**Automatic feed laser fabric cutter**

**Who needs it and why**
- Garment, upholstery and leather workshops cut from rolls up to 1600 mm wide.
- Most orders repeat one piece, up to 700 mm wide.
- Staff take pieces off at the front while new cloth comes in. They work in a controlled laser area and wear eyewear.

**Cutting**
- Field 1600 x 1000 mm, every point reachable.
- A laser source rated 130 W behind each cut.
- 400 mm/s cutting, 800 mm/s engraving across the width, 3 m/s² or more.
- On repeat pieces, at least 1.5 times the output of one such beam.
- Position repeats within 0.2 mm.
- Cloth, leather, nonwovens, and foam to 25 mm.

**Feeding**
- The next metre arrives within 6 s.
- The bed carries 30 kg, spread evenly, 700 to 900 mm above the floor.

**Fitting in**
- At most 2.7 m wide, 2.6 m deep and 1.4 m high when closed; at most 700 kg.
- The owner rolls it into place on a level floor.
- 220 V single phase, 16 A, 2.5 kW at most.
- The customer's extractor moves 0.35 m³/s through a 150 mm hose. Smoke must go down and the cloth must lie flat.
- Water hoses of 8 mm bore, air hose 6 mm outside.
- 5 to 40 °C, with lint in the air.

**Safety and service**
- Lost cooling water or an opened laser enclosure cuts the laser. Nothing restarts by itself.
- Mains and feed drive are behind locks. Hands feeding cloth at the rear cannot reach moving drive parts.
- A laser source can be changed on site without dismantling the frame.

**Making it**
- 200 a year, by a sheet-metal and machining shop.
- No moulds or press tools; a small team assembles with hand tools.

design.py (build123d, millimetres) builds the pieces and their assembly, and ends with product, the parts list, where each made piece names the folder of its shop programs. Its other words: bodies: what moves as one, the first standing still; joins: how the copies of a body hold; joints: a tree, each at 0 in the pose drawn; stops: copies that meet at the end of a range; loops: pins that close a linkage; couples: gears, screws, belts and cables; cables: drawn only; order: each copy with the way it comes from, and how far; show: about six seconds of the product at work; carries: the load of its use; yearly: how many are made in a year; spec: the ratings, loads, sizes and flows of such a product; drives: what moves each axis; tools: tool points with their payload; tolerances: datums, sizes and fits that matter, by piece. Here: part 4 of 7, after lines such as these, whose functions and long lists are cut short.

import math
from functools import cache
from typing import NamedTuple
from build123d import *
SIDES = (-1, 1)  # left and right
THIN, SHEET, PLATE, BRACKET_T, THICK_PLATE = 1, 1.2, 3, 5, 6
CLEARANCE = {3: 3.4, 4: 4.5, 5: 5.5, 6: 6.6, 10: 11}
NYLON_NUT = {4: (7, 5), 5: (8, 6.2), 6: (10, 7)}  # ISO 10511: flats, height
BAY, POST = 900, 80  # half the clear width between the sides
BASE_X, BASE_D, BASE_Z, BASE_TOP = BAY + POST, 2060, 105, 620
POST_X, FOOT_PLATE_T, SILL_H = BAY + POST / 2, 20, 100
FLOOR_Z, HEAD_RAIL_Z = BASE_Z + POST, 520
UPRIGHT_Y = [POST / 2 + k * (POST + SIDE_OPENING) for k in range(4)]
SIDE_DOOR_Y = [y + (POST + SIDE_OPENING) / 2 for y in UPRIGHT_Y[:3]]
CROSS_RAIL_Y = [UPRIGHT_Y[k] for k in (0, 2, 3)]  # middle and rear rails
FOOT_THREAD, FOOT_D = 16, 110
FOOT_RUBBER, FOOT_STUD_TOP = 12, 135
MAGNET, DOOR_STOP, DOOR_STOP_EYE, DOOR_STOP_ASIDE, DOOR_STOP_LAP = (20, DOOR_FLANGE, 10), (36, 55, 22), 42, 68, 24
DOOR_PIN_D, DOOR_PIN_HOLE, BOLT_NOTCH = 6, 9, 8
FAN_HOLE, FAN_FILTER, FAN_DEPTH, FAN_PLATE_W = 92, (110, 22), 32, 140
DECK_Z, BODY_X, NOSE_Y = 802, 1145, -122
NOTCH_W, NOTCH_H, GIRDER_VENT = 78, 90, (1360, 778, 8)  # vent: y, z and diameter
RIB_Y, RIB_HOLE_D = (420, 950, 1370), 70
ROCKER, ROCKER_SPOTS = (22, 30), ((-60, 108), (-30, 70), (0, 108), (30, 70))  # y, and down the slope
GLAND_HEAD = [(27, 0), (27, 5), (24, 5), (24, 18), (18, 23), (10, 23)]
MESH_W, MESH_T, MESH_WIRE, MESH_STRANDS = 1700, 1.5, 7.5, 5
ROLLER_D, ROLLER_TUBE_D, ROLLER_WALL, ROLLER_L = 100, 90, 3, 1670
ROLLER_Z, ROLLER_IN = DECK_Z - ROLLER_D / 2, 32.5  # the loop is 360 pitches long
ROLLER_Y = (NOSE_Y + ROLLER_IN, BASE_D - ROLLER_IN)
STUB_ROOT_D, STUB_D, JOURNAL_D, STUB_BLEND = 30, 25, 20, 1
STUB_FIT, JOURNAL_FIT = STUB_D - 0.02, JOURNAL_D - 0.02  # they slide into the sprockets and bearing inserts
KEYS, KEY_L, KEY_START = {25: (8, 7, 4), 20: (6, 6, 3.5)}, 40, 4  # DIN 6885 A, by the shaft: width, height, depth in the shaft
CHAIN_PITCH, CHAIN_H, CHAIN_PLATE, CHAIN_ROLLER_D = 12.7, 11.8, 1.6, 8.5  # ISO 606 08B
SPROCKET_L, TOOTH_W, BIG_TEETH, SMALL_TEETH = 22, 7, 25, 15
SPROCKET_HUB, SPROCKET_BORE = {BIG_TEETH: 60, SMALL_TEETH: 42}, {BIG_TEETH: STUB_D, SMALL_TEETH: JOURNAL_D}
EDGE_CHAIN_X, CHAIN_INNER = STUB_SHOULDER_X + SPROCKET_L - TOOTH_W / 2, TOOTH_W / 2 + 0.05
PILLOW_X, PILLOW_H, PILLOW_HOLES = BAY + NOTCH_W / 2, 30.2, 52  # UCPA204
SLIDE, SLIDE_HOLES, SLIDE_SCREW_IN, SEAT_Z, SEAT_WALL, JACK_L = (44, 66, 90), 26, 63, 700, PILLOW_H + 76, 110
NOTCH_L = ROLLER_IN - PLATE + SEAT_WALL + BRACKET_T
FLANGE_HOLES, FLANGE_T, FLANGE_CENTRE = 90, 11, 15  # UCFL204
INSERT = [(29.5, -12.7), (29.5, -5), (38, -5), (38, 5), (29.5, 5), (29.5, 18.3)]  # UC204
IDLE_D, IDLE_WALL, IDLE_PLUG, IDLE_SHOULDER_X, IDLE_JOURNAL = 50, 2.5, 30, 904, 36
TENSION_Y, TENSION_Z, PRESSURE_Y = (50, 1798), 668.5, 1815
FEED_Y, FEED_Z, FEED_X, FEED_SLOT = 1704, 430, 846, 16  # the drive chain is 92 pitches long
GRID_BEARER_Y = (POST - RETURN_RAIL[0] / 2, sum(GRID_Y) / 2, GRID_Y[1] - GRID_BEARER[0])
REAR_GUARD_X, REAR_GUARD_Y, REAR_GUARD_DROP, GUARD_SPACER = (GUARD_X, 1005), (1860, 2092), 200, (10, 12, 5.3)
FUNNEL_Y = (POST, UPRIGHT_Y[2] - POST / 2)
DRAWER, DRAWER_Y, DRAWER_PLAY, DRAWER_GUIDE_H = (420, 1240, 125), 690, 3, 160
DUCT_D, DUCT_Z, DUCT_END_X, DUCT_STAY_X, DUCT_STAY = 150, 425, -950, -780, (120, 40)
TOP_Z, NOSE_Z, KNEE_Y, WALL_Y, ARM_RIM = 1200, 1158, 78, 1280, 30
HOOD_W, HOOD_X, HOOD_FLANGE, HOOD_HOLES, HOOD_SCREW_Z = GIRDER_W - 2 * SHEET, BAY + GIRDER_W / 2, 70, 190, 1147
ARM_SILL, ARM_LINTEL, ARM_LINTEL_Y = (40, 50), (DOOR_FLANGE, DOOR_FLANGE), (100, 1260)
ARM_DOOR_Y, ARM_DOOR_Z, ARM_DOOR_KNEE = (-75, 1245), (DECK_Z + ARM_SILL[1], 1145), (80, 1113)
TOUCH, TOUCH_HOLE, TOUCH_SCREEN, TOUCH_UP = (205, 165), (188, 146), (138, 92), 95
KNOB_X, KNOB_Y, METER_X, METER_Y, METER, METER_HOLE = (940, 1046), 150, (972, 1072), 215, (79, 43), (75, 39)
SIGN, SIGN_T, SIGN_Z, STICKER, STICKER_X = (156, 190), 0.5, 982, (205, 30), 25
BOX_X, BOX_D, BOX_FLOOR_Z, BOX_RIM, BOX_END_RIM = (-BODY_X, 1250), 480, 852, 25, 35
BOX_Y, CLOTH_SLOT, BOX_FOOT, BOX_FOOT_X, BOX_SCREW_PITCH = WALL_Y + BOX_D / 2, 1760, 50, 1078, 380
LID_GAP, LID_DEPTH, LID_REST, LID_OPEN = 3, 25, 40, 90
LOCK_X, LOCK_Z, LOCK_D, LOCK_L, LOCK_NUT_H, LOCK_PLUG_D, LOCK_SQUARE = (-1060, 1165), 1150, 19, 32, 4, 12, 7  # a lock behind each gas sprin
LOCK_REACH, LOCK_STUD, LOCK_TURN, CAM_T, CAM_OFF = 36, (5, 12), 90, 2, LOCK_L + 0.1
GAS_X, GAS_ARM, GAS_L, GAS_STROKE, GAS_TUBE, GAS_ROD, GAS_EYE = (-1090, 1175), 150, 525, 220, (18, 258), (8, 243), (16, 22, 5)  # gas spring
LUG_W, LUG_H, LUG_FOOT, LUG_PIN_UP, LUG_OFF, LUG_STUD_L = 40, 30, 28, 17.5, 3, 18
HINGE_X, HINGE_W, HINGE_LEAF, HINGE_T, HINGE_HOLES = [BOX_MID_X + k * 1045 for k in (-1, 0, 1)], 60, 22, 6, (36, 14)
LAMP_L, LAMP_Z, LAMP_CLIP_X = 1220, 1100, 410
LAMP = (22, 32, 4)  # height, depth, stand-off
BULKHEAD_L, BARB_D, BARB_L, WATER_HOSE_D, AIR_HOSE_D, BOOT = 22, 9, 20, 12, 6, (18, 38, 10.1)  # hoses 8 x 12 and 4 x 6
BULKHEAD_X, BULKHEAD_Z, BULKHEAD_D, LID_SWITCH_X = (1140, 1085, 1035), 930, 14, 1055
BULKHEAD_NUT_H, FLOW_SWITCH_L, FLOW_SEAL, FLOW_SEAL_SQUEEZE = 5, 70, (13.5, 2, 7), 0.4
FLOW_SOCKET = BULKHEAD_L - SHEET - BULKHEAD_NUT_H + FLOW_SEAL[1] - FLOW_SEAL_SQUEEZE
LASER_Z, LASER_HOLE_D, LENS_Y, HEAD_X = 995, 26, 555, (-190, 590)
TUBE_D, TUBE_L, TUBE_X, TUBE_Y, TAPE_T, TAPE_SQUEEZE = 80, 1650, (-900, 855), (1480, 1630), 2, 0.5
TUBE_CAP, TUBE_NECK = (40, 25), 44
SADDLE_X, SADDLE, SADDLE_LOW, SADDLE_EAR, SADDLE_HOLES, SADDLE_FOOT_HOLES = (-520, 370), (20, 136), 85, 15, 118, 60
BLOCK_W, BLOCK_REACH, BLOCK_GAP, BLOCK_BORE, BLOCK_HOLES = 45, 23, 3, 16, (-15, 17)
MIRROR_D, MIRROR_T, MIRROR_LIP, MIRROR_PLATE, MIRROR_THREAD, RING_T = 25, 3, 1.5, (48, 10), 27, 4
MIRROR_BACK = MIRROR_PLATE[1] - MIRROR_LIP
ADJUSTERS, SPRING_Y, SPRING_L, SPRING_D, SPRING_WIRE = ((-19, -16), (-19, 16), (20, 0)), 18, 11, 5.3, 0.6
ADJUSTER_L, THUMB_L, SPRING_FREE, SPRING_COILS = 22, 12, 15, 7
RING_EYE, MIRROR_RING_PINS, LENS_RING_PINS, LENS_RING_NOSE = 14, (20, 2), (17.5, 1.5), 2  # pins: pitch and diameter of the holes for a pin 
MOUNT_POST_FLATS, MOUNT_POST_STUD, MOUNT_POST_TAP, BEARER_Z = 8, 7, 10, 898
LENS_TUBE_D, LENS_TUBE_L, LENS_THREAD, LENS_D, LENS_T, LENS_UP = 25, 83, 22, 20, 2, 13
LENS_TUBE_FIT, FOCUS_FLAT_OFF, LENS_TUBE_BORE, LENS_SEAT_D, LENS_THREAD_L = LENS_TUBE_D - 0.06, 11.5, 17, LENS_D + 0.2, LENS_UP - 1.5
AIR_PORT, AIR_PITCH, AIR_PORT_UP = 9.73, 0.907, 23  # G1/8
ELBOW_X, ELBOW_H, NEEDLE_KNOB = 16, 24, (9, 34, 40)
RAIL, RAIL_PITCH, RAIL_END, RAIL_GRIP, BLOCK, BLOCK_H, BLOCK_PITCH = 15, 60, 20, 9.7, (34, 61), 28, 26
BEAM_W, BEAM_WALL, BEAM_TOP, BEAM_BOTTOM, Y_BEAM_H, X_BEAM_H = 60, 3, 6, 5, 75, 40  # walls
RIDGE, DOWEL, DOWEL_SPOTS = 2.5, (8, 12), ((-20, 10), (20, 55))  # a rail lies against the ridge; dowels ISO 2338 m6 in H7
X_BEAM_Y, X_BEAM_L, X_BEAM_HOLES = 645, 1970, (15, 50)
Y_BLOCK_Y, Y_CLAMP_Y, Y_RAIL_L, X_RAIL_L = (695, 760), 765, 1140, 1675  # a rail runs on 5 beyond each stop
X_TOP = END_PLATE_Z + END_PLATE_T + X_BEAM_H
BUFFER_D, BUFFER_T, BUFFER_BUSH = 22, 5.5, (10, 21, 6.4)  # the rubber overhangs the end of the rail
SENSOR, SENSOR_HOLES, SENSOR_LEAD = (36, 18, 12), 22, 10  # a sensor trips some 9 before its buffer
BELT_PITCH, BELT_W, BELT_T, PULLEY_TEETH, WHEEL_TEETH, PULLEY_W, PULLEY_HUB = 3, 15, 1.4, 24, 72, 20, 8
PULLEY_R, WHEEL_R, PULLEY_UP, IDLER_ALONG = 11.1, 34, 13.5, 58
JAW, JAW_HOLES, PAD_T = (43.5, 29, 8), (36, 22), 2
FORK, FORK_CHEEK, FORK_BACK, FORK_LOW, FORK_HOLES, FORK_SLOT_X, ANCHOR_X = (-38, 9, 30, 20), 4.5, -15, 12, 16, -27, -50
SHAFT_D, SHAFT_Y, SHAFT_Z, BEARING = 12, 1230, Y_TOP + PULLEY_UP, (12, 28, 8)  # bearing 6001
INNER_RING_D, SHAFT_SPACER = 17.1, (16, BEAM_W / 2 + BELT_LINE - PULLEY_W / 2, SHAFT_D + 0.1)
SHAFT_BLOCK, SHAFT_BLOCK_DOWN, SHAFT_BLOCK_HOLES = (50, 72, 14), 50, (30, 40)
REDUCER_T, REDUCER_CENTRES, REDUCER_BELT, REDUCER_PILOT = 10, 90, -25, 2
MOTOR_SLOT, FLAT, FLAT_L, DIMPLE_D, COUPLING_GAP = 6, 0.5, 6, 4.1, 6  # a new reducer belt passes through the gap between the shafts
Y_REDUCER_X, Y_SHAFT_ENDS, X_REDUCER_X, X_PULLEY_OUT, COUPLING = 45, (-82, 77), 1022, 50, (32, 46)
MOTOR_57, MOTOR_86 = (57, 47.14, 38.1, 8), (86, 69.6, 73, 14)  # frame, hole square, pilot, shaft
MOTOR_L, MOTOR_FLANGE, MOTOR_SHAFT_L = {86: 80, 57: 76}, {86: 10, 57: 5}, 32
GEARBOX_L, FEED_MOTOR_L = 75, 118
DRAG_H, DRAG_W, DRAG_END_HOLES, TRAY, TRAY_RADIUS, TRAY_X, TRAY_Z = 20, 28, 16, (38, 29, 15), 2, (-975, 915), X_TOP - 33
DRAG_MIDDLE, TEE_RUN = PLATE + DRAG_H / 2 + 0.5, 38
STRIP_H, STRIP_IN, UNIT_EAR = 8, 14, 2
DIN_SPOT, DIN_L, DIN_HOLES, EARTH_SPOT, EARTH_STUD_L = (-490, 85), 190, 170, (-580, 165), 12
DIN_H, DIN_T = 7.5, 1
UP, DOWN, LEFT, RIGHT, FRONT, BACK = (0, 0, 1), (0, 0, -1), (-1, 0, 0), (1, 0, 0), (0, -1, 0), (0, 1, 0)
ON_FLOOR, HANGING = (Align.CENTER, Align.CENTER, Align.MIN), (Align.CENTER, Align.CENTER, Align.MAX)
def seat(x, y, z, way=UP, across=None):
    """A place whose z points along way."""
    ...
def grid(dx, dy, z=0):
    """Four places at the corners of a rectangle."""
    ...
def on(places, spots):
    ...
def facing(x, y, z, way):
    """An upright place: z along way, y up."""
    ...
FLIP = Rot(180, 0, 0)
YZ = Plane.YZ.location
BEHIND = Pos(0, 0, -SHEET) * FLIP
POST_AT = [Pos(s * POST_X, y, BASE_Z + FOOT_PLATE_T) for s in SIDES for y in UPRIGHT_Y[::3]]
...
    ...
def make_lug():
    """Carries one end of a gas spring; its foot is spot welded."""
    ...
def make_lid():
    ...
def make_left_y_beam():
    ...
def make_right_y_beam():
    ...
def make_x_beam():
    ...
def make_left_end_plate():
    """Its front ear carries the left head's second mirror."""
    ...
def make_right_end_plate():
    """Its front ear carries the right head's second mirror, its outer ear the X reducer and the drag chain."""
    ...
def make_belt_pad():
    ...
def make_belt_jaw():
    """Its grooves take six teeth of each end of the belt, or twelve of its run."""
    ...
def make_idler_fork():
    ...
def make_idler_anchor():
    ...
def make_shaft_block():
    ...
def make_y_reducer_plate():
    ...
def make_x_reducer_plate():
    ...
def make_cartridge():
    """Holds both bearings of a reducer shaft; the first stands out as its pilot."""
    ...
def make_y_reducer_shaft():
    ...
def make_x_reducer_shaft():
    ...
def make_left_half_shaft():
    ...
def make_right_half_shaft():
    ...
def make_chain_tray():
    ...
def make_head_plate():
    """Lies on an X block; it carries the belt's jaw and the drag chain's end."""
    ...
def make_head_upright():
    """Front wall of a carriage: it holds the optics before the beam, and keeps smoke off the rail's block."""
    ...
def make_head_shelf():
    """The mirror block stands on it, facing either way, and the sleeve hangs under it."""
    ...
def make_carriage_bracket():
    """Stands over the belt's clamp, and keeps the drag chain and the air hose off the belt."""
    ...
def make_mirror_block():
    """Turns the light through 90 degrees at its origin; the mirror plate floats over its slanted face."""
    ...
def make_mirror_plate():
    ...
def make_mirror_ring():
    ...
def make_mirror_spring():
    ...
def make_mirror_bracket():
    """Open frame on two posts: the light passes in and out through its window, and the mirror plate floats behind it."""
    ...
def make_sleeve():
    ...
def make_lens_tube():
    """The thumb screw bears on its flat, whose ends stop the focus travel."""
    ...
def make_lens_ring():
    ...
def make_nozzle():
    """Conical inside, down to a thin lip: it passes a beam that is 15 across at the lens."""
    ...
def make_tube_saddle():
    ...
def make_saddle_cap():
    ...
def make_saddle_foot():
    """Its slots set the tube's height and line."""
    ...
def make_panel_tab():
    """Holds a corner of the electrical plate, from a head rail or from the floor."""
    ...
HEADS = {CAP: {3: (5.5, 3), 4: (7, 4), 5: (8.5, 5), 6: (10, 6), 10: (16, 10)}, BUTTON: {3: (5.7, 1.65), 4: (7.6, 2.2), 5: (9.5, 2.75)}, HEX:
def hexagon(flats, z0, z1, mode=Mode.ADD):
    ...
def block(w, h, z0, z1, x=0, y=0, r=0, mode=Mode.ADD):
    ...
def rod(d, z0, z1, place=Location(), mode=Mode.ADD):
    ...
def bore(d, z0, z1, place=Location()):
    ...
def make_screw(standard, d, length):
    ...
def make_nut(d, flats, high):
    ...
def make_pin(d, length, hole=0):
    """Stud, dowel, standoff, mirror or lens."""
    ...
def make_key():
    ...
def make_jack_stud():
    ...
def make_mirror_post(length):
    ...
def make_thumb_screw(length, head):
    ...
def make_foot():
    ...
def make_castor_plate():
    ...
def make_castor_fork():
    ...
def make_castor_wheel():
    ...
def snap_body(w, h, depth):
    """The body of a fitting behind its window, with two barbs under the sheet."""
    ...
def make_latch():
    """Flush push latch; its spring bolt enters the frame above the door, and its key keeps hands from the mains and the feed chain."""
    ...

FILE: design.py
def make_door_magnet():
    d, length, stud = MAGNET
    with BuildPart() as part:
        turned([(0, -stud), (6, -stud), (6, 0), (d, 0), (d, length), (0, length)])
    return part.part


def make_lock_barrel():
    """Half of its end is cut away, which lets the plug turn by a quarter."""
    with BuildPart() as part:
        turned([(LOCK_PLUG_D + 0.04, -LOCK_L), (LOCK_D, -LOCK_L), (LOCK_D, 0), (LOCK_D + 4, 0), (LOCK_D + 2, 4), (LOCK_PLUG_D + 0.04, 4)])
        block(LOCK_D, LOCK_D, -LOCK_L, CAM_T - LOCK_L, y=LOCK_D / 2, mode=Mode.SUBTRACT)
    return part.part


def make_lock_plug():
    with BuildPart() as part:
        rod(LOCK_PLUG_D, -CAM_OFF, 4)
        with Locations(Pos(0, 0, -LOCK_L) * Rot(0, 0, 90)):
            Cylinder(LOCK_D / 2 - 1, CAM_T - 0.05, 180 - LOCK_TURN, align=Align.MIN)
        block(LOCK_SQUARE, LOCK_SQUARE, 0.2 - CAM_OFF - CAM_T, -LOCK_L)
        tap("Lock screw", LOCK_AT[0])
        block(1.5, 8, -10, 4, mode=Mode.SUBTRACT)
    return part.part


def make_lock_cam():
    """Hooks over the stud in the lid's rear flange."""
    side, under = LOCK_STUD[0] / 2 + 0.2, LOCK_REACH + LOCK_STUD[0] / 2 + 0.05
    with BuildPart() as part:
        with BuildSketch(Plane.XY.offset(-CAM_OFF)):
            add(rounded([(-9, -9), (13, -9), (13, under + 6), (-6, under + 6), (-6, under), (side, under), (side, 14), (-9, 9)], [4, 4, 6, 2, 1, 0, 4, 4]))
            Rectangle(LOCK_SQUARE + 0.05, LOCK_SQUARE + 0.05, mode=Mode.SUBTRACT)
        extrude(amount=-CAM_T)
    return part.part

def hinge_leaf(side):
    """One half of a hinge, about its pin."""
    knuckle, along = HINGE_T - 0.5, seat(0, 0, 0, RIGHT)
    spans = [(-HINGE_W / 4 + 0.1, HINGE_W / 4 - 0.1)] if side > 0 else [(-HINGE_W / 2, -HINGE_W / 4), (HINGE_W / 4, HINGE_W / 2)]
    with BuildPart() as part:
        block(HINGE_W, HINGE_LEAF - HINGE_T, -HINGE_T, 0, y=side * (HINGE_LEAF + HINGE_T) / 2, r=2)
        for x0, x1 in spans:
            rod(2 * knuckle, x0, x1, along)
            block(x1 - x0, HINGE_T, -HINGE_T + 1, 0, x=(x0 + x1) / 2, y=side * (HINGE_T / 2 + 2))
        rod(5, -HINGE_W / 2, HINGE_W / 2, along, Mode.SUBTRACT if side > 0 else Mode.ADD)
        with Locations(*[(s * HINGE_HOLES[0] / 2, side * HINGE_HOLES[1]) for s in SIDES]):
            CounterSinkHole(CLEARANCE[4] / 2, HEADS[SUNK][4][0] / 2, HINGE_T, 90)
    return part.part


def make_gas_half(d, length, hole=0):
    """Tube or rod of a gas spring, from its eye."""
    eye, reach, t = GAS_EYE
    with BuildPart() as part:
        rod(eye, -t / 2, t / 2, seat(0, 0, 0, RIGHT))
        block(t, 6, 0, reach)
        rod(d, reach, reach + length)
        bore(6.1, -t, t, seat(0, 0, 0, RIGHT))
        if hole:
            bore(hole, reach + 8, reach + length)
    return part.part


def make_fixed_leaf():
    return hinge_leaf(-1)


def make_lid_leaf():
    return hinge_leaf(1)


# Conveyor parts


def wrap(wheels, grow):
    """The outline of a belt round (x, y, radius) wheels, listed anticlockwise."""
    wheels = [(Vector(x, y), r + grow) for x, y, r in wheels]
    outs = [(b - a).normalized().rotate(Axis.Z, -math.degrees(math.acos((p - q) / (b - a).length))) for (a, p), (b, q) in zip(wheels, wheels[1:] + wheels[:1])]
    with BuildSketch(Plane.XY) as outline:
        with BuildLine():
            for k, ((a, p), (b, q)) in enumerate(zip(wheels, wheels[1:] + wheels[:1])):
                TangentArc(a + outs[k - 1] * p, a + outs[k] * p, tangent=outs[k - 1].rotate(Axis.Z, 90))
                Line(a + outs[k] * p, b + outs[k] * q)
        make_face()
    return outline.sketch


def band(wheels, inner, outer):
    with BuildSketch(Plane.XY) as section:
        add(wrap(wheels, outer))
        add(wrap(wheels, inner), mode=Mode.SUBTRACT)
    return section.sketch


def links(wheels):
    """A place at each pitch along a chain's middle line, x along it."""
    line = wrap(wheels, 0).wire()
    count = round(line.length / CHAIN_PITCH)
    return [seat(*line.position_at(k / count), UP, line.tangent_at(k / count)) for k in range(count)]


def pitch_radius(teeth):
    return CHAIN_PITCH / 2 / math.sin(math.pi / teeth)


ROLLER_SPAN = ROLLER_Y[1] - ROLLER_Y[0]
MESH_WHEELS = [(0, 0, (ROLLER_D + MESH_T) / 2), *((y - ROLLER_Y[0], TENSION_Z - ROLLER_Z, (IDLE_D + MESH_T) / 2) for y in TENSION_Y), (ROLLER_SPAN, 0, (ROLLER_D + MESH_T) / 2)]
DRIVE_WHEELS = [(0, 0, pitch_radius(SMALL_TEETH)), (ROLLER_Y[1] - FEED_Y, ROLLER_Z - FEED_Z, pitch_radius(BIG_TEETH))]


def make_mesh():
    cell = MESH_W / (MESH_STRANDS - 1)
    with BuildPart() as part:
        extrude(band(MESH_WHEELS, -MESH_T / 2, MESH_T / 2), EDGE_CHAIN_X - CHAIN_INNER - CHAIN_PLATE, both=True)
        with Locations(*on(links(MESH_WHEELS), [Pos(0, 0, (k + 0.5) * cell - MESH_W / 2) for k in range(MESH_STRANDS - 1)])):
            Box(CHAIN_PITCH - MESH_WIRE, 3 * MESH_T, cell - 8, mode=Mode.SUBTRACT)
    return part.part


def roller_chain(wheels, sprockets):
    # Hollow-pin chain; the rollers that lie in the teeth are left out
    inner, pitches = CHAIN_INNER, links(wheels)
    free = [p for p in pitches if all((p.position - Vector(x, y)).length > r + CHAIN_H for x, y, r in sprockets)]
    with BuildPart() as part:
        with BuildSketch(Plane.XY.offset(inner), Plane.XY.offset(-inner - CHAIN_PLATE)):
            add(band(wheels, -CHAIN_H / 2, CHAIN_H / 2))
            with Locations(*[p for p in pitches if p not in free]):
                Circle(2.5, mode=Mode.SUBTRACT)
        extrude(amount=CHAIN_PLATE)
        with Locations(*free[::2]):
            Cylinder(CHAIN_ROLLER_D / 2, 2 * inner)
    return part.part


def make_edge_chain():
    return roller_chain(MESH_WHEELS, MESH_WHEELS[::3])


def make_drive_chain():
    return roller_chain(DRIVE_WHEELS, DRIVE_WHEELS)


def make_sprocket(teeth):
    r, hub, shaft = pitch_radius(teeth), SPROCKET_HUB[teeth], SPROCKET_BORE[teeth]
    keyway, sunk = key_top(shaft) + 0.3, STUB_BLEND + 0.2
    with BuildPart() as part:
        with BuildSketch(Plane.XY.offset(SPROCKET_L)):
            Circle(r + 2.7)
            with PolarLocations(r + 2, teeth, 180 / teeth):  # the keyway lies under a tooth
                SlotCenterToCenter(4, CHAIN_ROLLER_D + 0.2, mode=Mode.SUBTRACT)
        extrude(amount=-TOOTH_W)
        rod(hub, 0, SPROCKET_L - TOOTH_W)
        bore(shaft, 0, SPROCKET_L)
        chamfer(round_edge(part, shaft / 2, 0), sunk)
        block(keyway, KEYS[shaft][0] + 0.02, 0, SPROCKET_L, x=keyway / 2, mode=Mode.SUBTRACT)
        bore(6, 0, hub, radial(0, 8))
    return part.part


def make_insert():
    """Inner ring of a UC204 insert bearing."""
    with BuildPart() as part:
        turned([(JOURNAL_D, INSERT[0][1]), *INSERT, (JOURNAL_D, INSERT[-1][1])])
        bore(6, 0, JOURNAL_D, radial(0, 14, BACK))
    return part.part


def insert_room(z):
    bore(INSERT[0][0] + 0.2, z - 20, z + 20)
    bore(INSERT[2][0] + 0.04, z - 5.05, z + 5.05)


def make_pillow_block():
    with BuildPart() as part:
        rod(60, -10, 10)
        block(70, PILLOW_H - 8, -10, 10, y=-PILLOW_H / 2 - 4, r=2)
        block(76, 14, -19, 19, y=7 - PILLOW_H, r=2)
        bore(36, 9, 20)
        bore(36, -20, -9)
        insert_room(0)
        drill([seat(s * PILLOW_HOLES / 2, -PILLOW_H, 0, FRONT) for s in SIDES], 10, 13)
    return part.part


def make_flange_bearing():
    with BuildPart() as part:
        extrude(wrap([(-FLANGE_HOLES / 2, 0, 11.5), (0, -1, 29), (FLANGE_HOLES / 2, 0, 11.5), (0, 1, 29)], 0), FLANGE_T)
        rod(58, FLANGE_T, 25.5)
        insert_room(FLANGE_CENTRE)
        drill([Pos(s * FLANGE_HOLES / 2, 0, FLANGE_T) for s in SIDES], 12, FLANGE_T)
    return part.part


# Motors, guides and belts


def stator(motor, front, length, flange):
    """Stepper frame behind z = front, hollow for its rotor, with a plug on its rear cover."""
    size, holes, _, shaft = motor
    block(size, size, front - length, front, r=4)
    with Locations(*grid(size, size, front - flange)):
        Box(2 * (size - holes) - 3, 2 * (size - holes) - 3, length, align=HANGING, mode=Mode.SUBTRACT)
    block(20, 12, front - length - 8, front - length)
    bore(size / 2 + 0.4, front - length + 11.9, front - 11.9)
    bore(shaft + 0.04, front - length + 3, front + 5)


def rotor(motor, front, length, tip):
    rod(motor[3], front - length + 4, tip)
    rod(motor[0] / 2, front - length + 12, front - 12)


def make_stepper(motor):
    size, holes, pilot, _ = motor
    with BuildPart() as part:
        rod(pilot, 0, 1.6)
        stator(motor, 0, MOTOR_L[size], MOTOR_FLANGE[size])
        drill(grid(holes, holes), 5.5 if size > 60 else 5, MOTOR_FLANGE[size])
    return part.part


def make_stepper_rotor(motor):
    with BuildPart() as part:
        rotor(motor, 0, MOTOR_L[motor[0]], MOTOR_SHAFT_L)
        block(motor[3], 2, 5, MOTOR_SHAFT_L, y=FLAT - 1 - motor[3] / 2, mode=Mode.SUBTRACT)
    return part.part


def make_feed_motor():
    with BuildPart() as part:
        block(MOTOR_86[0], MOTOR_86[0], -GEARBOX_L, 0, r=8)
        rod(50, 0, PLATE)
        stator(MOTOR_86, -GEARBOX_L, FEED_MOTOR_L, 10)
        bore(MOTOR_86[3] + 0.04, -GEARBOX_L, -40)
        bore(56.04, -50.1, -24.9)
        bore(STUB_D + 0.04, -30, PLATE)
        drill(grid(MOTOR_86[1], MOTOR_86[1]), 6, 14)
    return part.part


def make_feed_rotor():
    with BuildPart() as part:
        rotor(MOTOR_86, -GEARBOX_L, FEED_MOTOR_L, -50.5)
    return part.part


def make_feed_output():
    shoulder, (w, high, _) = FEED_SPROCKET_AT.position.X - FEED_X, KEYS[JOURNAL_D]
    with BuildPart() as part:
        turned([(0, -50), (56, -50), (56, -25), (STUB_D, -25), (STUB_D, shoulder), (JOURNAL_FIT, shoulder), (JOURNAL_FIT, shoulder + 24), (0, shoulder + 24)])
        block(w, high, shoulder, shoulder + SPROCKET_L, y=key_top(JOURNAL_D) - high / 2)
    return part.part


def rail_section(grow):
    half = [(RAIL / 2 + grow, 0), (RAIL / 2 + grow, 4), (RAIL / 2 - 2 + grow, 6), (RAIL / 2 - 2 + grow, 9 - grow), (RAIL / 2 + grow, 11 - grow), (RAIL / 2 + grow, RAIL + grow)]
    return Plane.XZ * rounded([*half, *[(-x, z) for x, z in half[::-1]]], [])


def make_rail(length):
    with BuildPart() as part:
        extrude(rail_section(0), length / 2, both=True)
        drill(rail_seats(length), CLEARANCE[4], RAIL)
        drill(on(rail_seats(length), [FLIP]), 7.5, RAIL)
    return part.part


def make_rail_block():
    with BuildPart() as part:
        block(BLOCK[0], 40, 4.3, BLOCK_H)
        block(BLOCK[0] - 1, BLOCK[1], 4.3, BLOCK_H - 1)
        extrude(rail_section(0.03), BLOCK[1], both=True, mode=Mode.SUBTRACT)
        drill(grid(BLOCK_PITCH, BLOCK_PITCH, BLOCK_H), 4, 6)
    return part.part


def make_home_sensor():
    with BuildPart() as part:
        block(*SENSOR[:2], 0, SENSOR[2], r=1.5)
        drill([Pos(s * SENSOR_HOLES / 2, -4, SENSOR[2]) for s in SIDES], CLEARANCE[3], SENSOR[2])
    return part.part


def toothed_rim(r, teeth):
    with BuildSketch(Plane.XY) as rim:
        Circle(r)
        with PolarLocations(r - 0.3, teeth):
            Circle(0.95, mode=Mode.SUBTRACT)
    extrude(rim.sketch, PULLEY_W / 2 - 1, both=True)
    for z in (-PULLEY_W / 2, PULLEY_W / 2 - 1):
        rod(2 * r + 3.4, z, z + 1)


def make_pulley(r, teeth, shaft):
    with BuildPart() as part:
        toothed_rim(r, teeth)
        rod(shaft + 9, PULLEY_W / 2, PULLEY_W / 2 + PULLEY_HUB)
        bore(shaft + 0.02, -PULLEY_W, PULLEY_W)
        bore(4, 0, shaft + 5, radial(0, HUB_SCREW_Z, BACK))
    return part.part


def make_idler():
    with BuildPart() as part:
        toothed_rim(PULLEY_R, PULLEY_TEETH)
        bore(8.04, -PULLEY_W, PULLEY_W)
        bore(11.04, -6.05, 6.05)
    return part.part


def make_idler_core():
    half = FORK[2] / 2 - FORK_CHEEK - 0.05
    with BuildPart() as part:
        turned([(5, -half), (8, -half), (8, -6), (11, -6), (11, 6), (8, 6), (8, half), (5, half)])
    return part.part


def make_belt(wheels):
    # The belt's teeth are left out
    with BuildPart() as part:
        extrude(band(wheels, 0, BELT_T), BELT_W / 2, both=True)
    return part.part


def long_belt(guide):
    return make_belt([(0, 0, PULLEY_R), (guide.pulley - IDLER_ALONG, 0, PULLEY_R)])


def make_coupling():
    d, length = COUPLING
    half = [(d - 8, 3), (d, 3), (d, 8), (d - 4, 8), (d - 4, 10), (d, 10), (d, length / 2 - 1), (d - 2, length / 2), (SHAFT_D + 0.02, length / 2)]
    with BuildPart() as part:
        turned([*half, *[(w, -z) for w, z in half[::-1]]])
        for s in SIDES:
            bore(5, 0, d, radial(0, s * 15, BACK))
    return part.part


def make_drag_end():
    """End link of a drag chain, which leaves it toward +x."""
    with BuildPart() as part:
        block(40, DRAG_W, 0, PLATE, r=2)
        block(22, DRAG_W, PLATE, DRAG_H + PLATE + 3, x=9)
        block(24, DRAG_W - 5, PLATE, DRAG_H + PLATE + 1, x=9, mode=Mode.SUBTRACT)
        drill(pair(DRAG_END_HOLES, PLATE, -12), CLEARANCE[3], PLATE)
    return part.part


# Laser tube and air


def make_tube_jacket():
    outer = [(TUBE_NECK, TUBE_CAP[1]), (TUBE_NECK, 55), (TUBE_D - 10, 65), (TUBE_D, 85)]
    inner = [(d - 5, z + 2 * (k > 0)) for k, (d, z) in enumerate(outer)]
    with BuildPart() as part:
        turned([*outer, *[(d, TUBE_L - z) for d, z in outer[::-1]], *[(d, TUBE_L - z) for d, z in inner], *inner[::-1]])
    return part.part


def make_tube_cap():
    """Water-cooled mirror cell with its hose nipple and electrode pin."""
    d, length = TUBE_CAP
    with BuildPart() as part:
        turned([(0, 3), (18, 3), (18, 0), (d, 0), (d, length - 3), (TUBE_NECK, length - 3), (TUBE_NECK, length), (0, length)])
        rod(BARB_D, 0, d, radial(0, length / 2))
        rod(10, 0, d - 5, radial(0, length / 2, LEFT))
    return part.part


def make_air_elbow():
    # Its needle is drawn open and in one with the body
    with BuildPart() as part:
        rod(AIR_PORT, -5, 0)
        hexagon(13, 0.5, 6)
        rod(AIR_PORT, 0, 0.5)
        rod(11, 6, ELBOW_X + 9)
        rod(4, ELBOW_X, NEEDLE_KNOB[1])
        rod(*NEEDLE_KNOB)
        rod(12, -6, ELBOW_H, radial(0, ELBOW_X))
        bore(5, -5, ELBOW_X)
        bore(AIR_HOSE_D, 0, ELBOW_H, radial(0, ELBOW_X))
    return part.part


def barb(z, way):
    """A tail for the water hose, from z outward."""
    turned([(0, z), (BARB_D, z), (BARB_D, z + way * (BARB_L - 8)), (BARB_D + 1, z + way * (BARB_L - 8)), (BARB_D - 1, z + way * BARB_L), (0, z + way * BARB_L)])


def bulkhead_body():
    hexagon(19, 0, 6)
    rod(BULKHEAD_D, -BULKHEAD_L, 0)


def make_water_bulkhead(inner_tail):
    """The outlet takes the flow switch on its thread, the inlet a hose."""
    with BuildPart() as part:
        bulkhead_body()
        barb(6, 1)
        if inner_tail:
            barb(-BULKHEAD_L, -1)
        bore(6, -BULKHEAD_L - BARB_L, 6 + BARB_L)
    return part.part


def make_air_bulkhead():
    with BuildPart() as part:
        bulkhead_body()
        rod(12, 6, 10)
        bore(4, -BULKHEAD_L, 10)
        bore(AIR_HOSE_D, -BULKHEAD_L, 13 - BULKHEAD_L)
        bore(AIR_HOSE_D, -3, 10)
    return part.part


def make_air_tee():
    """Parts the air between the two heads' drag chains."""
    run_at = radial(0, DRAG_MIDDLE)
    with BuildPart() as part:
        bulkhead_body()
        rod(11, 6, DRAG_MIDDLE)
        rod(12, -TEE_RUN / 2, TEE_RUN / 2, run_at)
        bore(4, -BULKHEAD_L, DRAG_MIDDLE)
        bore(AIR_HOSE_D, -BULKHEAD_L, 13 - BULKHEAD_L)
        bore(AIR_HOSE_D, -TEE_RUN / 2, TEE_RUN / 2, run_at)
    return part.part


def make_flow_switch():
    """It is screwed on until it meets the lock nut; the outlet's end then squeezes the seal in its socket by a fifth."""
    with BuildPart() as part:
        block(24, 34, -FLOW_SWITCH_L, 0, y=5, r=4)
        barb(-FLOW_SWITCH_L, -1)
        bore(BULKHEAD_D, -FLOW_SOCKET, 0)
        bore(6, -FLOW_SWITCH_L - BARB_L, 0)
    return part.part


# Controls and electric units


def make_touch_panel():
    with BuildPart() as part:
        block(*TOUCH, 0, 7, r=8)
        snap_body(*TOUCH_HOLE, 30)
        block(*TOUCH_SCREEN, 5.5, 7, y=4, mode=Mode.SUBTRACT)
    return part.part


def make_slab(w, h, t):
    """Screen or sticker."""
    with BuildPart() as part:
        block(w, h, 0, t)
    return part.part


def make_meter():
    with BuildPart() as part:
        block(*METER, 0, 3, r=2)
        snap_body(*METER_HOLE, 22)
        block(METER[0] - 14, METER[1] - 14, 2.5, 3, mode=Mode.SUBTRACT)
    return part.part


def make_rocker():
    with BuildPart() as part:
        block(ROCKER[1] + 3, ROCKER[0] + 3, 0, 2, r=1)
        snap_body(ROCKER[1], ROCKER[0], 22)
        extrude(Plane.XZ * rounded([(-12, 2), (12, 2), (12, 7), (0, 4), (-12, 3)], []), 9, both=True)
    return part.part


def make_round_fitting(thread, depth, head):
    """Knob, button or socket: a threaded neck behind the sheet, a turned head before it."""
    with BuildPart() as part:
        turned([(0, -depth), (thread, -depth), (thread, 0), *head])
    return part.part


def make_bush(hole, grip):
    """Lines a cable hole; its barb snaps in behind the sheet."""
    neck, eye = hole - 0.1, hole - 3
    with BuildPart() as part:
        turned([(eye, 1.5), (eye, -grip - 3), (neck - 0.6, -grip - 3), (hole + 0.8, -grip), (neck, -grip), (neck, 0), (hole + 2.5, 0), (hole + 2.5, 1.5)])
    return part.part


def make_gland():
    with BuildPart() as part:
        turned([(10, -14), (20, -14), (20, 0), *GLAND_HEAD])
    return part.part


def make_lamp():
    h, d, back = LAMP
    with BuildPart() as part:
        extrude(Plane.YZ * rounded([(-h / 2, back), (h / 2, back), (h / 2, back + d), (-h / 2, back + d)], [1, 1, 10.5, 10.5]), LAMP_L / 2, both=True)
        for s in SIDES:
            block(LAMP_L, 2, back + 8, back + 11, y=s * h / 2, mode=Mode.SUBTRACT)
    return part.part


def make_lamp_clip():
    h, _, back = LAMP
    half = [(h / 2 + 1, 0), (h / 2 + 1, back + 11), (h / 2 - 0.6, back + 11), (h / 2 - 0.6, back + 8), (h / 2, back + 8), (h / 2, 1)]
    with BuildPart() as part:
        extrude(Plane.YZ * rounded([*half, *[(-y, z) for y, z in half[::-1]]], []), 8, both=True)
        bore(CLEARANCE[4], 0, 1)
    return part.part


def make_lid_switch():
    with BuildPart() as part:
        block(32, 26, 0, 62, r=2)
        rod(8, 0, 40 - SHEET, seat(0, 0, 52, BACK))
        drill([Pos(s * 10, 0) * FLIP for s in SIDES], 4, 10)
    return part.part


def make_fan():
    """Filter fan: a louvred cover over the mat, and the fan behind the plate."""
    size, high = FAN_FILTER
    with BuildPart() as part:
        block(size, size, 0, high, r=6)
        snap_body(FAN_HOLE, FAN_HOLE, FAN_DEPTH)
        bore(FAN_HOLE - 4, -FAN_DEPTH, high - 4)
        with Locations((0, 0, high)):
            with GridLocations(0, 10, 1, 9):
                Box(FAN_HOLE, 7, 10, mode=Mode.SUBTRACT)
    return part.part


def make_unit(w, h, d):
    """A cased unit with two mounting ears, two terminal strips and cooling slots."""
    with BuildPart() as part:
        block(w, h, 0, d, r=2)
        block(min(w, 40), h + 28, 0, UNIT_EAR, r=3)
        for s in SIDES:
            block(w - 12, 12, d, d + STRIP_H, y=s * (h / 2 - STRIP_IN))
        with Locations((0, 0, d)):
            with GridLocations(0, 9, 1, max(1, (h - 56) // 9)):
                Box(w - 20, 3, 3, mode=Mode.SUBTRACT)
        drill(pair(h + 14, UNIT_EAR), CLEARANCE[4], UNIT_EAR)
    return part.part


def make_din_rail():
    half = [(13.5, 0), (13.5, DIN_H - 1), (17.5, DIN_H - 1), (17.5, DIN_H), (12.5, DIN_H), (12.5, 1)]  # EN 60715, 35 x 7.5
    with BuildPart() as part:
        extrude(Plane.YZ * rounded([*half, *[(-y, z) for y, z in half[::-1]]], []), DIN_L / 2, both=True)
        drill([Pos(s * DIN_HOLES / 2, 0, DIN_T) for s in SIDES], CLEARANCE[4], DIN_T)
    return part.part


def make_din_unit(w, h, d):
    with BuildPart() as part:
        block(w, h, 1.5, d - 20, r=1)
        block(w, h - 34, d - 20, d, r=1)
        block(2 * w, 35, DIN_H - 1, DIN_H, mode=Mode.SUBTRACT)
        block(2 * w, 33.4, 0, DIN_H, mode=Mode.SUBTRACT)
    return part.part


def make_mains_plug():
    with BuildPart() as part:
        block(40, 46, 0, 30, r=8)
        rod(14, 0, 45, seat(0, 0, 15, FRONT))
        for x, z in ((-9, 10), (9, 10), (0, 22)):
            block(2, 20, z - 4, z + 4, x=x, y=32)
    return part.part


def screws(name):
    kind = SCREWS[name]
    return [place * make_screw(kind.standard, kind.d, kind.length) for place in kind.seats]


def at_each(places, piece):
    return [place * piece for place in places]


if __name__ == "__main__":
    assembly = Compound(children=[
        *at_each(POST_AT, make_post()),  # Post
        *at_each(on(POST_AT, [Pos(0, 0, -FOOT_PLATE_T)]), make_foot_plate()),  # Foot plate
        *at_each([Pos(s * POST_X, BASE_D / 2, BASE_Z + SILL_H / 2) * Rot(0, 0, 90 - 90 * s) for s in SIDES], make_side_sill()),  # Side sill
        *at_each([Pos(s * POST_X, y, BASE_Z + SILL_H) for s in SIDES for y in UPRIGHT_Y[1:3]], make_mullion()),  # Mullion
        *at_each([Pos(0, y, z + POST / 2) * Rot(0, 0, 180 * (y > POST)) * Rot(0, over, 0) for z, over in ((BASE_Z, 0), (HEAD_RAIL_Z, 180)) for y in CROSS_RAIL_Y], make_cross_rail()),  # Cross rail
        *at_each(CASTOR_AT, make_castor_pad()),  # Castor pad
        FLOOR_AT * make_floor(),  # Floor-1
        ROOF_AT * make_cabinet_roof(),  # Cabinet roof-1
        FAN_AT * make_fan_plate(),  # Fan plate-1
        FAN_AT * make_fan(),  # Fan-1
        *at_each(TAB_AT, make_panel_tab()),  # Panel tab
        FEED_AT * make_feed_plate(),  # Feed plate-1
        *at_each([Pos(0, sum(FUNNEL_Y) / 2) * Rot(0, 0, turn) for turn in (180, 0)], make_funnel_slope()),  # Funnel slope
        facing(0, FUNNEL_Y[0] + SHEET, 0, FRONT) * make_funnel_front(),  # Funnel front-1
        facing(0, FUNNEL_Y[1], 0, FRONT) * make_funnel_rear(),  # Funnel rear-1
        *at_each([facing(s * (DRAWER[0] / 2 + DRAWER_PLAY), sum(FUNNEL_Y) / 2, FLOOR_Z + SHEET, (s, 0, 0)) for s in SIDES], make_drawer_guide()),  # Drawer guide
        *at_each(BAFFLE_AT, make_baffle()),  # Baffle
        *at_each(RETURN_AT, make_return_rail()),  # Return rail
        *at_each(RETURN_AT, make_wear_strip()),  # Wear strip
        seat(0, SIDE_DOOR_Y[2], DUCT_Z, FRONT, LEFT) * make_short_duct(),  # Short duct-1
        seat(0, SIDE_DOOR_Y[2], DUCT_Z, LEFT, FRONT) * make_long_duct(),  # Long duct-1
        facing(DUCT_STAY_X, SIDE_DOOR_Y[2], DUCT_Z, RIGHT) * make_duct_stay(),  # Duct stay-1
        Pos(0, DRAWER_Y, FLOOR_Z + SHEET) * make_scrap_drawer(),  # Scrap drawer-1
        GIRDER_AT[-1] * make_left_girder(),  # Left girder-1
        GIRDER_AT[1] * make_right_girder(),  # Right girder-1
        *at_each([facing(s * BAY, y, BASE_TOP, (0, -s, 0)) for s in SIDES for y in RIB_Y], make_rib()),  # Rib
        *at_each([facing(s * BAY, y, BASE_TOP, (0, -s, 0)) for y in (NOSE_Y + PLATE / 2, BASE_D - PLATE / 2) for s in SIDES], make_cheek()),  # Cheek
        *at_each(SEAT_AT, make_bearing_seat()),  # Bearing seat
        *at_each([facing(s * (BAY + NOTCH_W), y, DECK_Z - PLATE, (s, 0, 0)) for y in (NOSE_Y + PLATE + NOTCH_L / 2, BASE_D - PLATE - NOTCH_L / 2) for s in SIDES], make_notch_liner()),  # Notch liner
        *at_each(SEAT_AT, make_bearing_slide()),  # Bearing slide
        *at_each(JACK_AT, make_jack_stud()),  # Jack stud
        *at_each(on(JACK_AT, [Pos(0, 0, PILLOW_H - SEAT_WALL)]), make_nut(10, 16, 8.4)),  # Jack nut
        LEDGE_AT[-1] * make_left_ledge(),  # Left ledge-1
        LEDGE_AT[1] * make_right_ledge(),  # Right ledge-1
        GIRDER_AT[-1] * make_left_skirt(),  # Left skirt-1
        GIRDER_AT[1] * make_right_skirt(),  # Right skirt-1
        *at_each(FOOT_AT, make_foot()),  # Foot
        *at_each(FOOT_AT, make_pin(FOOT_D - 6, FOOT_RUBBER)),  # Foot rubber
        *at_each(on(FOOT_AT, [Pos(0, 0, BASE_Z) * FLIP]), make_nut(FOOT_THREAD, 24, 14.8)),  # Foot nut
        *at_each(CASTOR_AT, make_castor_plate()),  # Castor plate
        *at_each(CASTOR_AT, make_castor_fork()),  # Castor fork
        *at_each(on(CASTOR_AT, [CASTOR_AXLE]), make_castor_wheel()),  # Castor wheel
        *at_each(END_DOOR_AT, make_end_door()),  # End door
        *at_each([*SIDE_DOOR_AT[:2], *SIDE_DOOR_AT[3:5]], make_side_door()),  # Side door
        SIDE_DOOR_AT[2] * make_rear_side_door(),  # Rear side door-1
        SIDE_DOOR_AT[5] * make_duct_door(),  # Duct door-1
        ARM_DOOR_AT[-1] * make_left_arm_door(),  # Left arm door-1
        ARM_DOOR_AT[1] * make_right_arm_door(),  # Right arm door-1
        *at_each(LATCH_AT, make_latch()),  # Latch
        *at_each(DOOR_PIN_AT, make_pin(DOOR_PIN_D, 8)),  # Door pin
        *at_each(DOOR_STOP_AT, make_door_stop()),  # Door stop
        *at_each(MAGNET_AT, make_door_magnet()),  # Door magnet
        HOOD_AT[-1] * make_left_hood(),  # Left hood-1
        HOOD_AT[1] * make_right_hood(),  # Right hood-1
        *at_each([Pos(s * (BODY_X - SHEET / 2), 0, DECK_Z) * YZ for s in SIDES], make_arm_side()),  # Arm side
        *at_each([Pos(s * (BAY + SHEET / 2), 0, DECK_Z) * YZ for s in SIDES], make_arm_rim()),  # Arm rim
        *at_each(STILE_AT, make_arm_stile()),  # Arm stile
        ARM_SILL_AT[-1] * make_left_arm_sill(),  # Left arm sill-1
        ARM_SILL_AT[1] * make_right_arm_sill(),  # Right arm sill-1
        *at_each([Pos(s * (BODY_X - SHEET - ARM_LINTEL[0] / 2), 0, ARM_DOOR_Z[1] + ARM_LINTEL[1] / 2) for s in SIDES], make_arm_lintel()),  # Arm lintel
        facing(-HOOD_X, NOSE_Y, SIGN_Z, FRONT) * make_sign(),  # Name plate-1
        facing(HOOD_X, NOSE_Y, SIGN_Z, FRONT) * make_sign(),  # Warning plate-1

        FRONT_WALL_AT * make_box_front(),  # Box front-1
        REAR_WALL_AT * make_box_rear(),  # Box rear-1
        *at_each([facing(x, BOX_Y, DECK_Z, way) for x, way in zip(BOX_X, (RIGHT, LEFT))], make_box_end()),  # Box end
        BOX_FLOOR_AT * make_box_floor(),  # Box floor-1
        *at_each(BOX_FOOT_AT, make_box_foot()),  # Box foot
        *at_each([Pos(x, BOX_Y, BEARER_Z) for x in BEARER_X], make_bearer()),  # Bearer
        DOUBLER_AT * make_wall_doubler(),  # Wall doubler-1
        *at_each([Pos(x, WALL_Y + BOX_D - SHEET, TOP_Z - LID_DEPTH) for x in HINGE_X], make_lid_rest()),  # Lid rest
        LID_AT * make_lid(),  # Lid-1
        *at_each(LOCK_AT, make_lock_barrel()),  # Lock barrel
        *at_each(LOCK_AT, make_lock_plug()),  # Lock plug
        *at_each(LOCK_AT, make_lock_cam()),  # Lock cam
        *at_each(on(LOCK_AT, [BEHIND]), make_nut(LOCK_D, 22, LOCK_NUT_H)),  # Lock nut
        *at_each(LOCK_STUD_AT, make_pin(*LOCK_STUD)),  # Lock stud
        *at_each(HINGE_AT, make_fixed_leaf()),  # Fixed leaf
        *at_each(HINGE_AT, make_lid_leaf()),  # Lid leaf
        *at_each(LUG_AT[:2], make_lug()),  # Floor lug
        *at_each(LUG_AT[2:], make_lug()),  # Lid lug
        *at_each(LUG_AT, make_pin(6, LUG_STUD_L)),  # Lug stud
        *at_each(on(LUG_AT, [Pos(0, 0, PLATE + 2 * LUG_OFF)]), make_nut(6, *NYLON_NUT[6])),  # Lug nut
        *at_each(GAS_ROD_AT, make_gas_half(*GAS_ROD)),  # Gas spring rod
        *at_each(GAS_TUBE_AT, make_gas_half(*GAS_TUBE, GAS_ROD[0] + 0.04)),  # Gas spring tube
        *at_each(DECK_PANEL_AT, make_deck_panel()),  # Deck panel
        GRID_AT * make_deck_nose(),  # Deck nose-1
        *at_each(SLAT_AT, make_deck_slat()),  # Deck slat
        *at_each([GRID_AT * Pos(0, y) for y in GRID_BEARER_Y], make_grid_bearer()),  # Grid bearer
        *at_each(GRID_EDGE_AT, make_grid_edge()),  # Grid edge
        *at_each(GUARD_AT, make_chain_guard()),  # Chain guard
        REAR_GUARD_AT * make_left_rear_guard(),  # Left rear guard-1
        REAR_GUARD_AT * make_right_rear_guard(),  # Right rear guard-1
        *at_each(GUARD_SPACER_AT, make_pin(*GUARD_SPACER)),  # Guard spacer
        BRIDGE_AT * make_cloth_bridge(),  # Cloth bridge-1
        *at_each(BRIDGE_POST_AT, make_bridge_post()),  # Bridge post
        *at_each([across(0, y, ROLLER_Z) for y in ROLLER_Y], make_roller_tube()),  # Roller tube
        *at_each([across(0, y, ROLLER_Z) for y in ROLLER_Y], make_roller_cover()),  # Roller cover
        *at_each(DISC_AT, make_roller_disc()),  # Roller disc
        *at_each(STUB_AT, make_roller_stub()),  # Roller stub
        *at_each(on(STUB_AT, [Pos(STUB_D / 2 - KEYS[STUB_D][2], 0, KEY_START + KEY_L / 2)]), make_key()),  # Key
        *at_each(SPROCKET_AT, make_sprocket(BIG_TEETH)),  # Sprocket
        FEED_SPROCKET_AT * make_sprocket(SMALL_TEETH),  # Feed sprocket-1
        *at_each(PILLOW_AT, make_pillow_block()),  # Pillow block
        *at_each(INSERT_AT[:4], make_insert()),  # Pillow insert
        *at_each([across(0, y, z) for y, z in IDLE_AXES], make_idle_tube()),  # Idle tube
        *at_each(IDLE_STUB_AT, make_idle_stub()),  # Idle stub
        *at_each(FLANGE_AT, make_flange_bearing()),  # Flange bearing
        *at_each(INSERT_AT[4:], make_insert()),  # Flange insert
        *at_each(SCREWS["Flange bolt"].under(PLATE + FLANGE_T), make_nut(10, 16, 8.4)),  # Flange nut
        *at_each(CRADLE_AT, make_cradle()),  # Cradle
        Pos(0, ROLLER_Y[0], ROLLER_Z) * YZ * make_mesh(),  # Mesh-1
        *at_each([Pos(s * EDGE_CHAIN_X, ROLLER_Y[0], ROLLER_Z) * YZ for s in SIDES], make_edge_chain()),  # Edge chain
        Pos(EDGE_CHAIN_X + SPROCKET_L, FEED_Y, FEED_Z) * YZ * make_drive_chain(),  # Drive chain-1
        FEED_AT * make_feed_motor(),  # Feed motor-1
        FEED_AT * make_feed_rotor(),  # Feed rotor-1
        FEED_AT * make_feed_output(),  # Feed output-1
        LEFT_Y.at * make_left_y_beam(),  # Left Y beam-1
        RIGHT_Y.at * make_right_y_beam(),  # Right Y beam-1
        ACROSS_X.at * make_x_beam(),  # X beam-1
        *at_each([g.at * g.rail() for g in GUIDES[:2]], make_rail(Y_RAIL_L)),  # Y rail
        ACROSS_X.at * ACROSS_X.rail() * make_rail(X_RAIL_L),  # X rail-1
        *at_each(Y_BLOCK_AT, make_rail_block()),  # Y block
        *at_each(X_BLOCK_AT, make_rail_block()),  # X block
        *at_each(on(BUFFER_AT, [Pos(0, 0, BUFFER_BUSH[1] - BUFFER_T)]), make_pin(BUFFER_D, BUFFER_T, BUFFER_BUSH[0])),  # Buffer
        *at_each(BUFFER_AT, make_pin(*BUFFER_BUSH)),  # Buffer bush
        *at_each(SENSOR_AT, make_home_sensor()),  # Home sensor
        *at_each(FORK_AT, make_idler_fork()),  # Idler fork
        *at_each(on(FORK_AT, [Pos(ANCHOR_X, 0)]), make_idler_anchor()),  # Idler anchor
        *at_each(IDLER_AT, make_idler()),  # Idler
        *at_each(IDLER_AT, make_idler_core()),  # Idler core
        *at_each(on(IDLER_AT, [Pos(0, 0, -FORK[2] / 2)]), make_pin(5, FORK[2])),  # Idler pin
        *at_each([g.at * g.belt() for g in GUIDES[:2]], long_belt(LEFT_Y)),  # Y belt
        ACROSS_X.at * ACROSS_X.belt() * long_belt(ACROSS_X),  # X belt-1
        *at_each(on(CLAMP_AT, [Pos(0, 0, -PAD_T)]), make_belt_pad()),  # Belt pad
        *at_each(on(CLAMP_AT, [Pos(0, 0, -PAD_T - BELT_T - JAW[2])]), make_belt_jaw()),  # Belt jaw
        END_PLATE_AT[-1] * make_left_end_plate(),  # Left end plate-1
        END_PLATE_AT[1] * make_right_end_plate(),  # Right end plate-1
        *at_each(DOWEL_AT, make_pin(*DOWEL)),  # Dowel
        *at_each(SHAFT_BLOCK_AT, make_shaft_block()),  # Shaft block
        Y_REDUCER_AT * make_y_reducer_plate(),  # Y reducer plate-1
        X_REDUCER_AT * make_x_reducer_plate(),  # X reducer plate-1
        *at_each(REDUCER_AT, make_cartridge()),  # Cartridge
        Y_REDUCER_AT * make_y_reducer_shaft(),  # Y reducer shaft-1
        X_REDUCER_AT * make_x_reducer_shaft(),  # X reducer shaft-1
        *at_each(BEARING_AT, make_pin(INNER_RING_D, BEARING[2], BEARING[0])),  # Inner ring
        *at_each(BEARING_AT, make_pin(BEARING[1], BEARING[2], INNER_RING_D + 0.1)),  # Outer ring
        *at_each(on(SHAFT_BLOCK_AT, [Pos(0, 0, SHAFT_BLOCK[2])]), make_pin(*SHAFT_SPACER)),  # Shaft spacer
        HALF_SHAFT_AT[0] * make_left_half_shaft(),  # Left half shaft-1
        HALF_SHAFT_AT[1] * make_right_half_shaft(),  # Right half shaft-1
        *at_each(COUPLING_AT, make_coupling()),  # Coupling
        *at_each(PULLEY_AT, make_pulley(PULLEY_R, PULLEY_TEETH, SHAFT_D)),  # Drive pulley
        *at_each(WHEEL_AT, make_pulley(WHEEL_R, WHEEL_TEETH, SHAFT_D)),  # Reducer wheel
        MOTOR_PULLEY_AT[0] * make_pulley(PULLEY_R, PULLEY_TEETH, MOTOR_86[3]),  # Y motor pulley-1
        MOTOR_PULLEY_AT[1] * make_pulley(PULLEY_R, PULLEY_TEETH, MOTOR_57[3]),  # X motor pulley-1
        *at_each(on(REDUCER_AT, [Pos(0, 0, REDUCER_BELT)]), make_belt([(0, 0, WHEEL_R), (0, REDUCER_CENTRES, PULLEY_R)])),  # Reducer belt
        MOTOR_AT[0] * make_stepper(MOTOR_86),  # Y motor-1
        MOTOR_AT[0] * make_stepper_rotor(MOTOR_86),  # Y rotor-1
        MOTOR_AT[1] * make_stepper(MOTOR_57),  # X motor-1
        MOTOR_AT[1] * make_stepper_rotor(MOTOR_57),  # X rotor-1
        TRAY_AT * make_chain_tray(),  # Chain tray-1
        *at_each(DRAG_END_AT, make_drag_end()),  # Chain end
        AIR_TEE_AT * make_air_tee(),  # Air tee-1
        facing(STICKER_X, X_BEAM_Y - BEAM_W / 2, X_TOP - X_BEAM_H / 2, FRONT) * make_slab(*STICKER, 0.2),  # Sticker-1
        *at_each(HEAD_PLATE_AT, make_head_plate()),  # Head plate
        *at_each(HEAD_PLATE_AT, make_carriage_bracket()),  # Carriage bracket
        *at_each(HEAD_UPRIGHT_AT, make_head_upright()),  # Head upright
        *at_each(SHELF_AT, make_head_shelf()),  # Head shelf
        *at_each(SHELF_AT, make_sleeve()),  # Sleeve
        *at_each([seat(x, LENS_Y - FOCUS_FLAT_OFF - THUMB_L, THUMB_Z, FRONT) for x in HEAD_X], make_thumb_screw(THUMB_L, 14)),  # Thumb screw
        *at_each(LENS_TUBE_AT, make_lens_tube()),  # Lens tube
        *at_each(on(LENS_TUBE_AT, [Pos(0, 0, LENS_UP)]), make_pin(LENS_D, LENS_T)),  # Lens
        *at_each(on(LENS_TUBE_AT, [Pos(0, 0, LENS_UP - RING_T - LENS_RING_NOSE)]), make_lens_ring()),  # Lens ring
        *at_each(NOZZLE_AT, make_nozzle()),  # Nozzle
        *at_each(ELBOW_AT, make_air_elbow()),  # Air elbow
        *at_each(HEAD_BLOCK_AT, make_mirror_block()),  # Head block
        *at_each(MOUNT_AT, make_mirror_plate()),  # Mirror plate
        *at_each(MIRROR_AT[-2:], make_mirror_plate()),  # Head mirror plate
        *at_each(MIRROR_AT, make_pin(MIRROR_D, MIRROR_T)),  # Mirror
        *at_each(on(MIRROR_AT, [Pos(0, 0, MIRROR_T)]), make_mirror_ring()),  # Mirror ring
        *at_each(on(MIRROR_AT, pair(2 * SPRING_Y, MIRROR_BACK)), make_mirror_spring()),  # Mirror spring
        *at_each(on(MIRROR_AT, [Pos(x, y, ADJUSTER_L - MIRROR_LIP - BLOCK_GAP) for x, y in ADJUSTERS]), make_thumb_screw(ADJUSTER_L, 10)),  # Adjuster
        *at_each(on(MIRROR_AT, [Pos(x, y, MIRROR_BACK) for x, y in ADJUSTERS]), make_nut(4, 7, 2)),  # Adjuster nut
        *at_each(MOUNT_AT, make_mirror_bracket()),  # Mirror bracket
        *at_each(BOX_POST_AT, make_mirror_post(BOX_POST_L)),  # Long mirror post
        *at_each(GANTRY_POST_AT, make_mirror_post(GANTRY_POST_L)),  # Short mirror post
        *at_each(TUBE_AT, make_tube_jacket()),  # Tube jacket
        *at_each(on(TUBE_AT, [Pos(0, 0, TUBE_CAP[1])]), make_pin(28, TUBE_L - 2 * TUBE_CAP[1], 10)),  # Tube bore
        *at_each(on(TUBE_AT, [Pos(), Pos(0, 0, TUBE_L) * FLIP]), make_tube_cap()),  # Tube cap
        *at_each(SADDLE_AT, make_pin(TUBE_D + 2 * TAPE_T, SADDLE[0], TUBE_D + 0.05)),  # Tube tape
        *at_each(SADDLE_AT, make_tube_saddle()),  # Tube saddle
        *at_each(SADDLE_AT, make_saddle_cap()),  # Saddle cap
        *at_each(SADDLE_FOOT_AT, make_saddle_foot()),  # Saddle foot
        BULKHEAD_AT[0] * make_water_bulkhead(inner_tail=False),  # Water outlet-1
        BULKHEAD_AT[1] * make_water_bulkhead(inner_tail=True),  # Water inlet-1
        BULKHEAD_AT[2] * make_air_bulkhead(),  # Air inlet-1
        *at_each(on(TUBE_AT, [radial(TUBE_CAP[0] / 2, TUBE_L - TUBE_CAP[1] / 2, LEFT)]), make_pin(*BOOT)),  # Anode boot
        *at_each(on([*BULKHEAD_AT, AIR_TEE_AT], [BEHIND]), make_nut(BULKHEAD_D, 19, BULKHEAD_NUT_H)),  # Bulkhead nut
        FLOW_SWITCH_AT * make_flow_switch(),  # Flow switch-1
        FLOW_SWITCH_AT * Pos(0, 0, -FLOW_SOCKET) * make_pin(*FLOW_SEAL),  # Flow seal-1
        LID_SWITCH_AT * make_lid_switch(),  # Lid switch-1
        facing(0, WALL_Y, LAMP_Z, FRONT) * make_lamp(),  # Lamp-1
        *at_each(LAMP_CLIP_AT, make_lamp_clip()),  # Lamp clip
        TOUCH_AT * make_touch_panel(),  # Touch panel-1
        TOUCH_AT * Pos(0, 4, 5.5) * make_slab(*TOUCH_SCREEN, 1),  # Touch screen-1
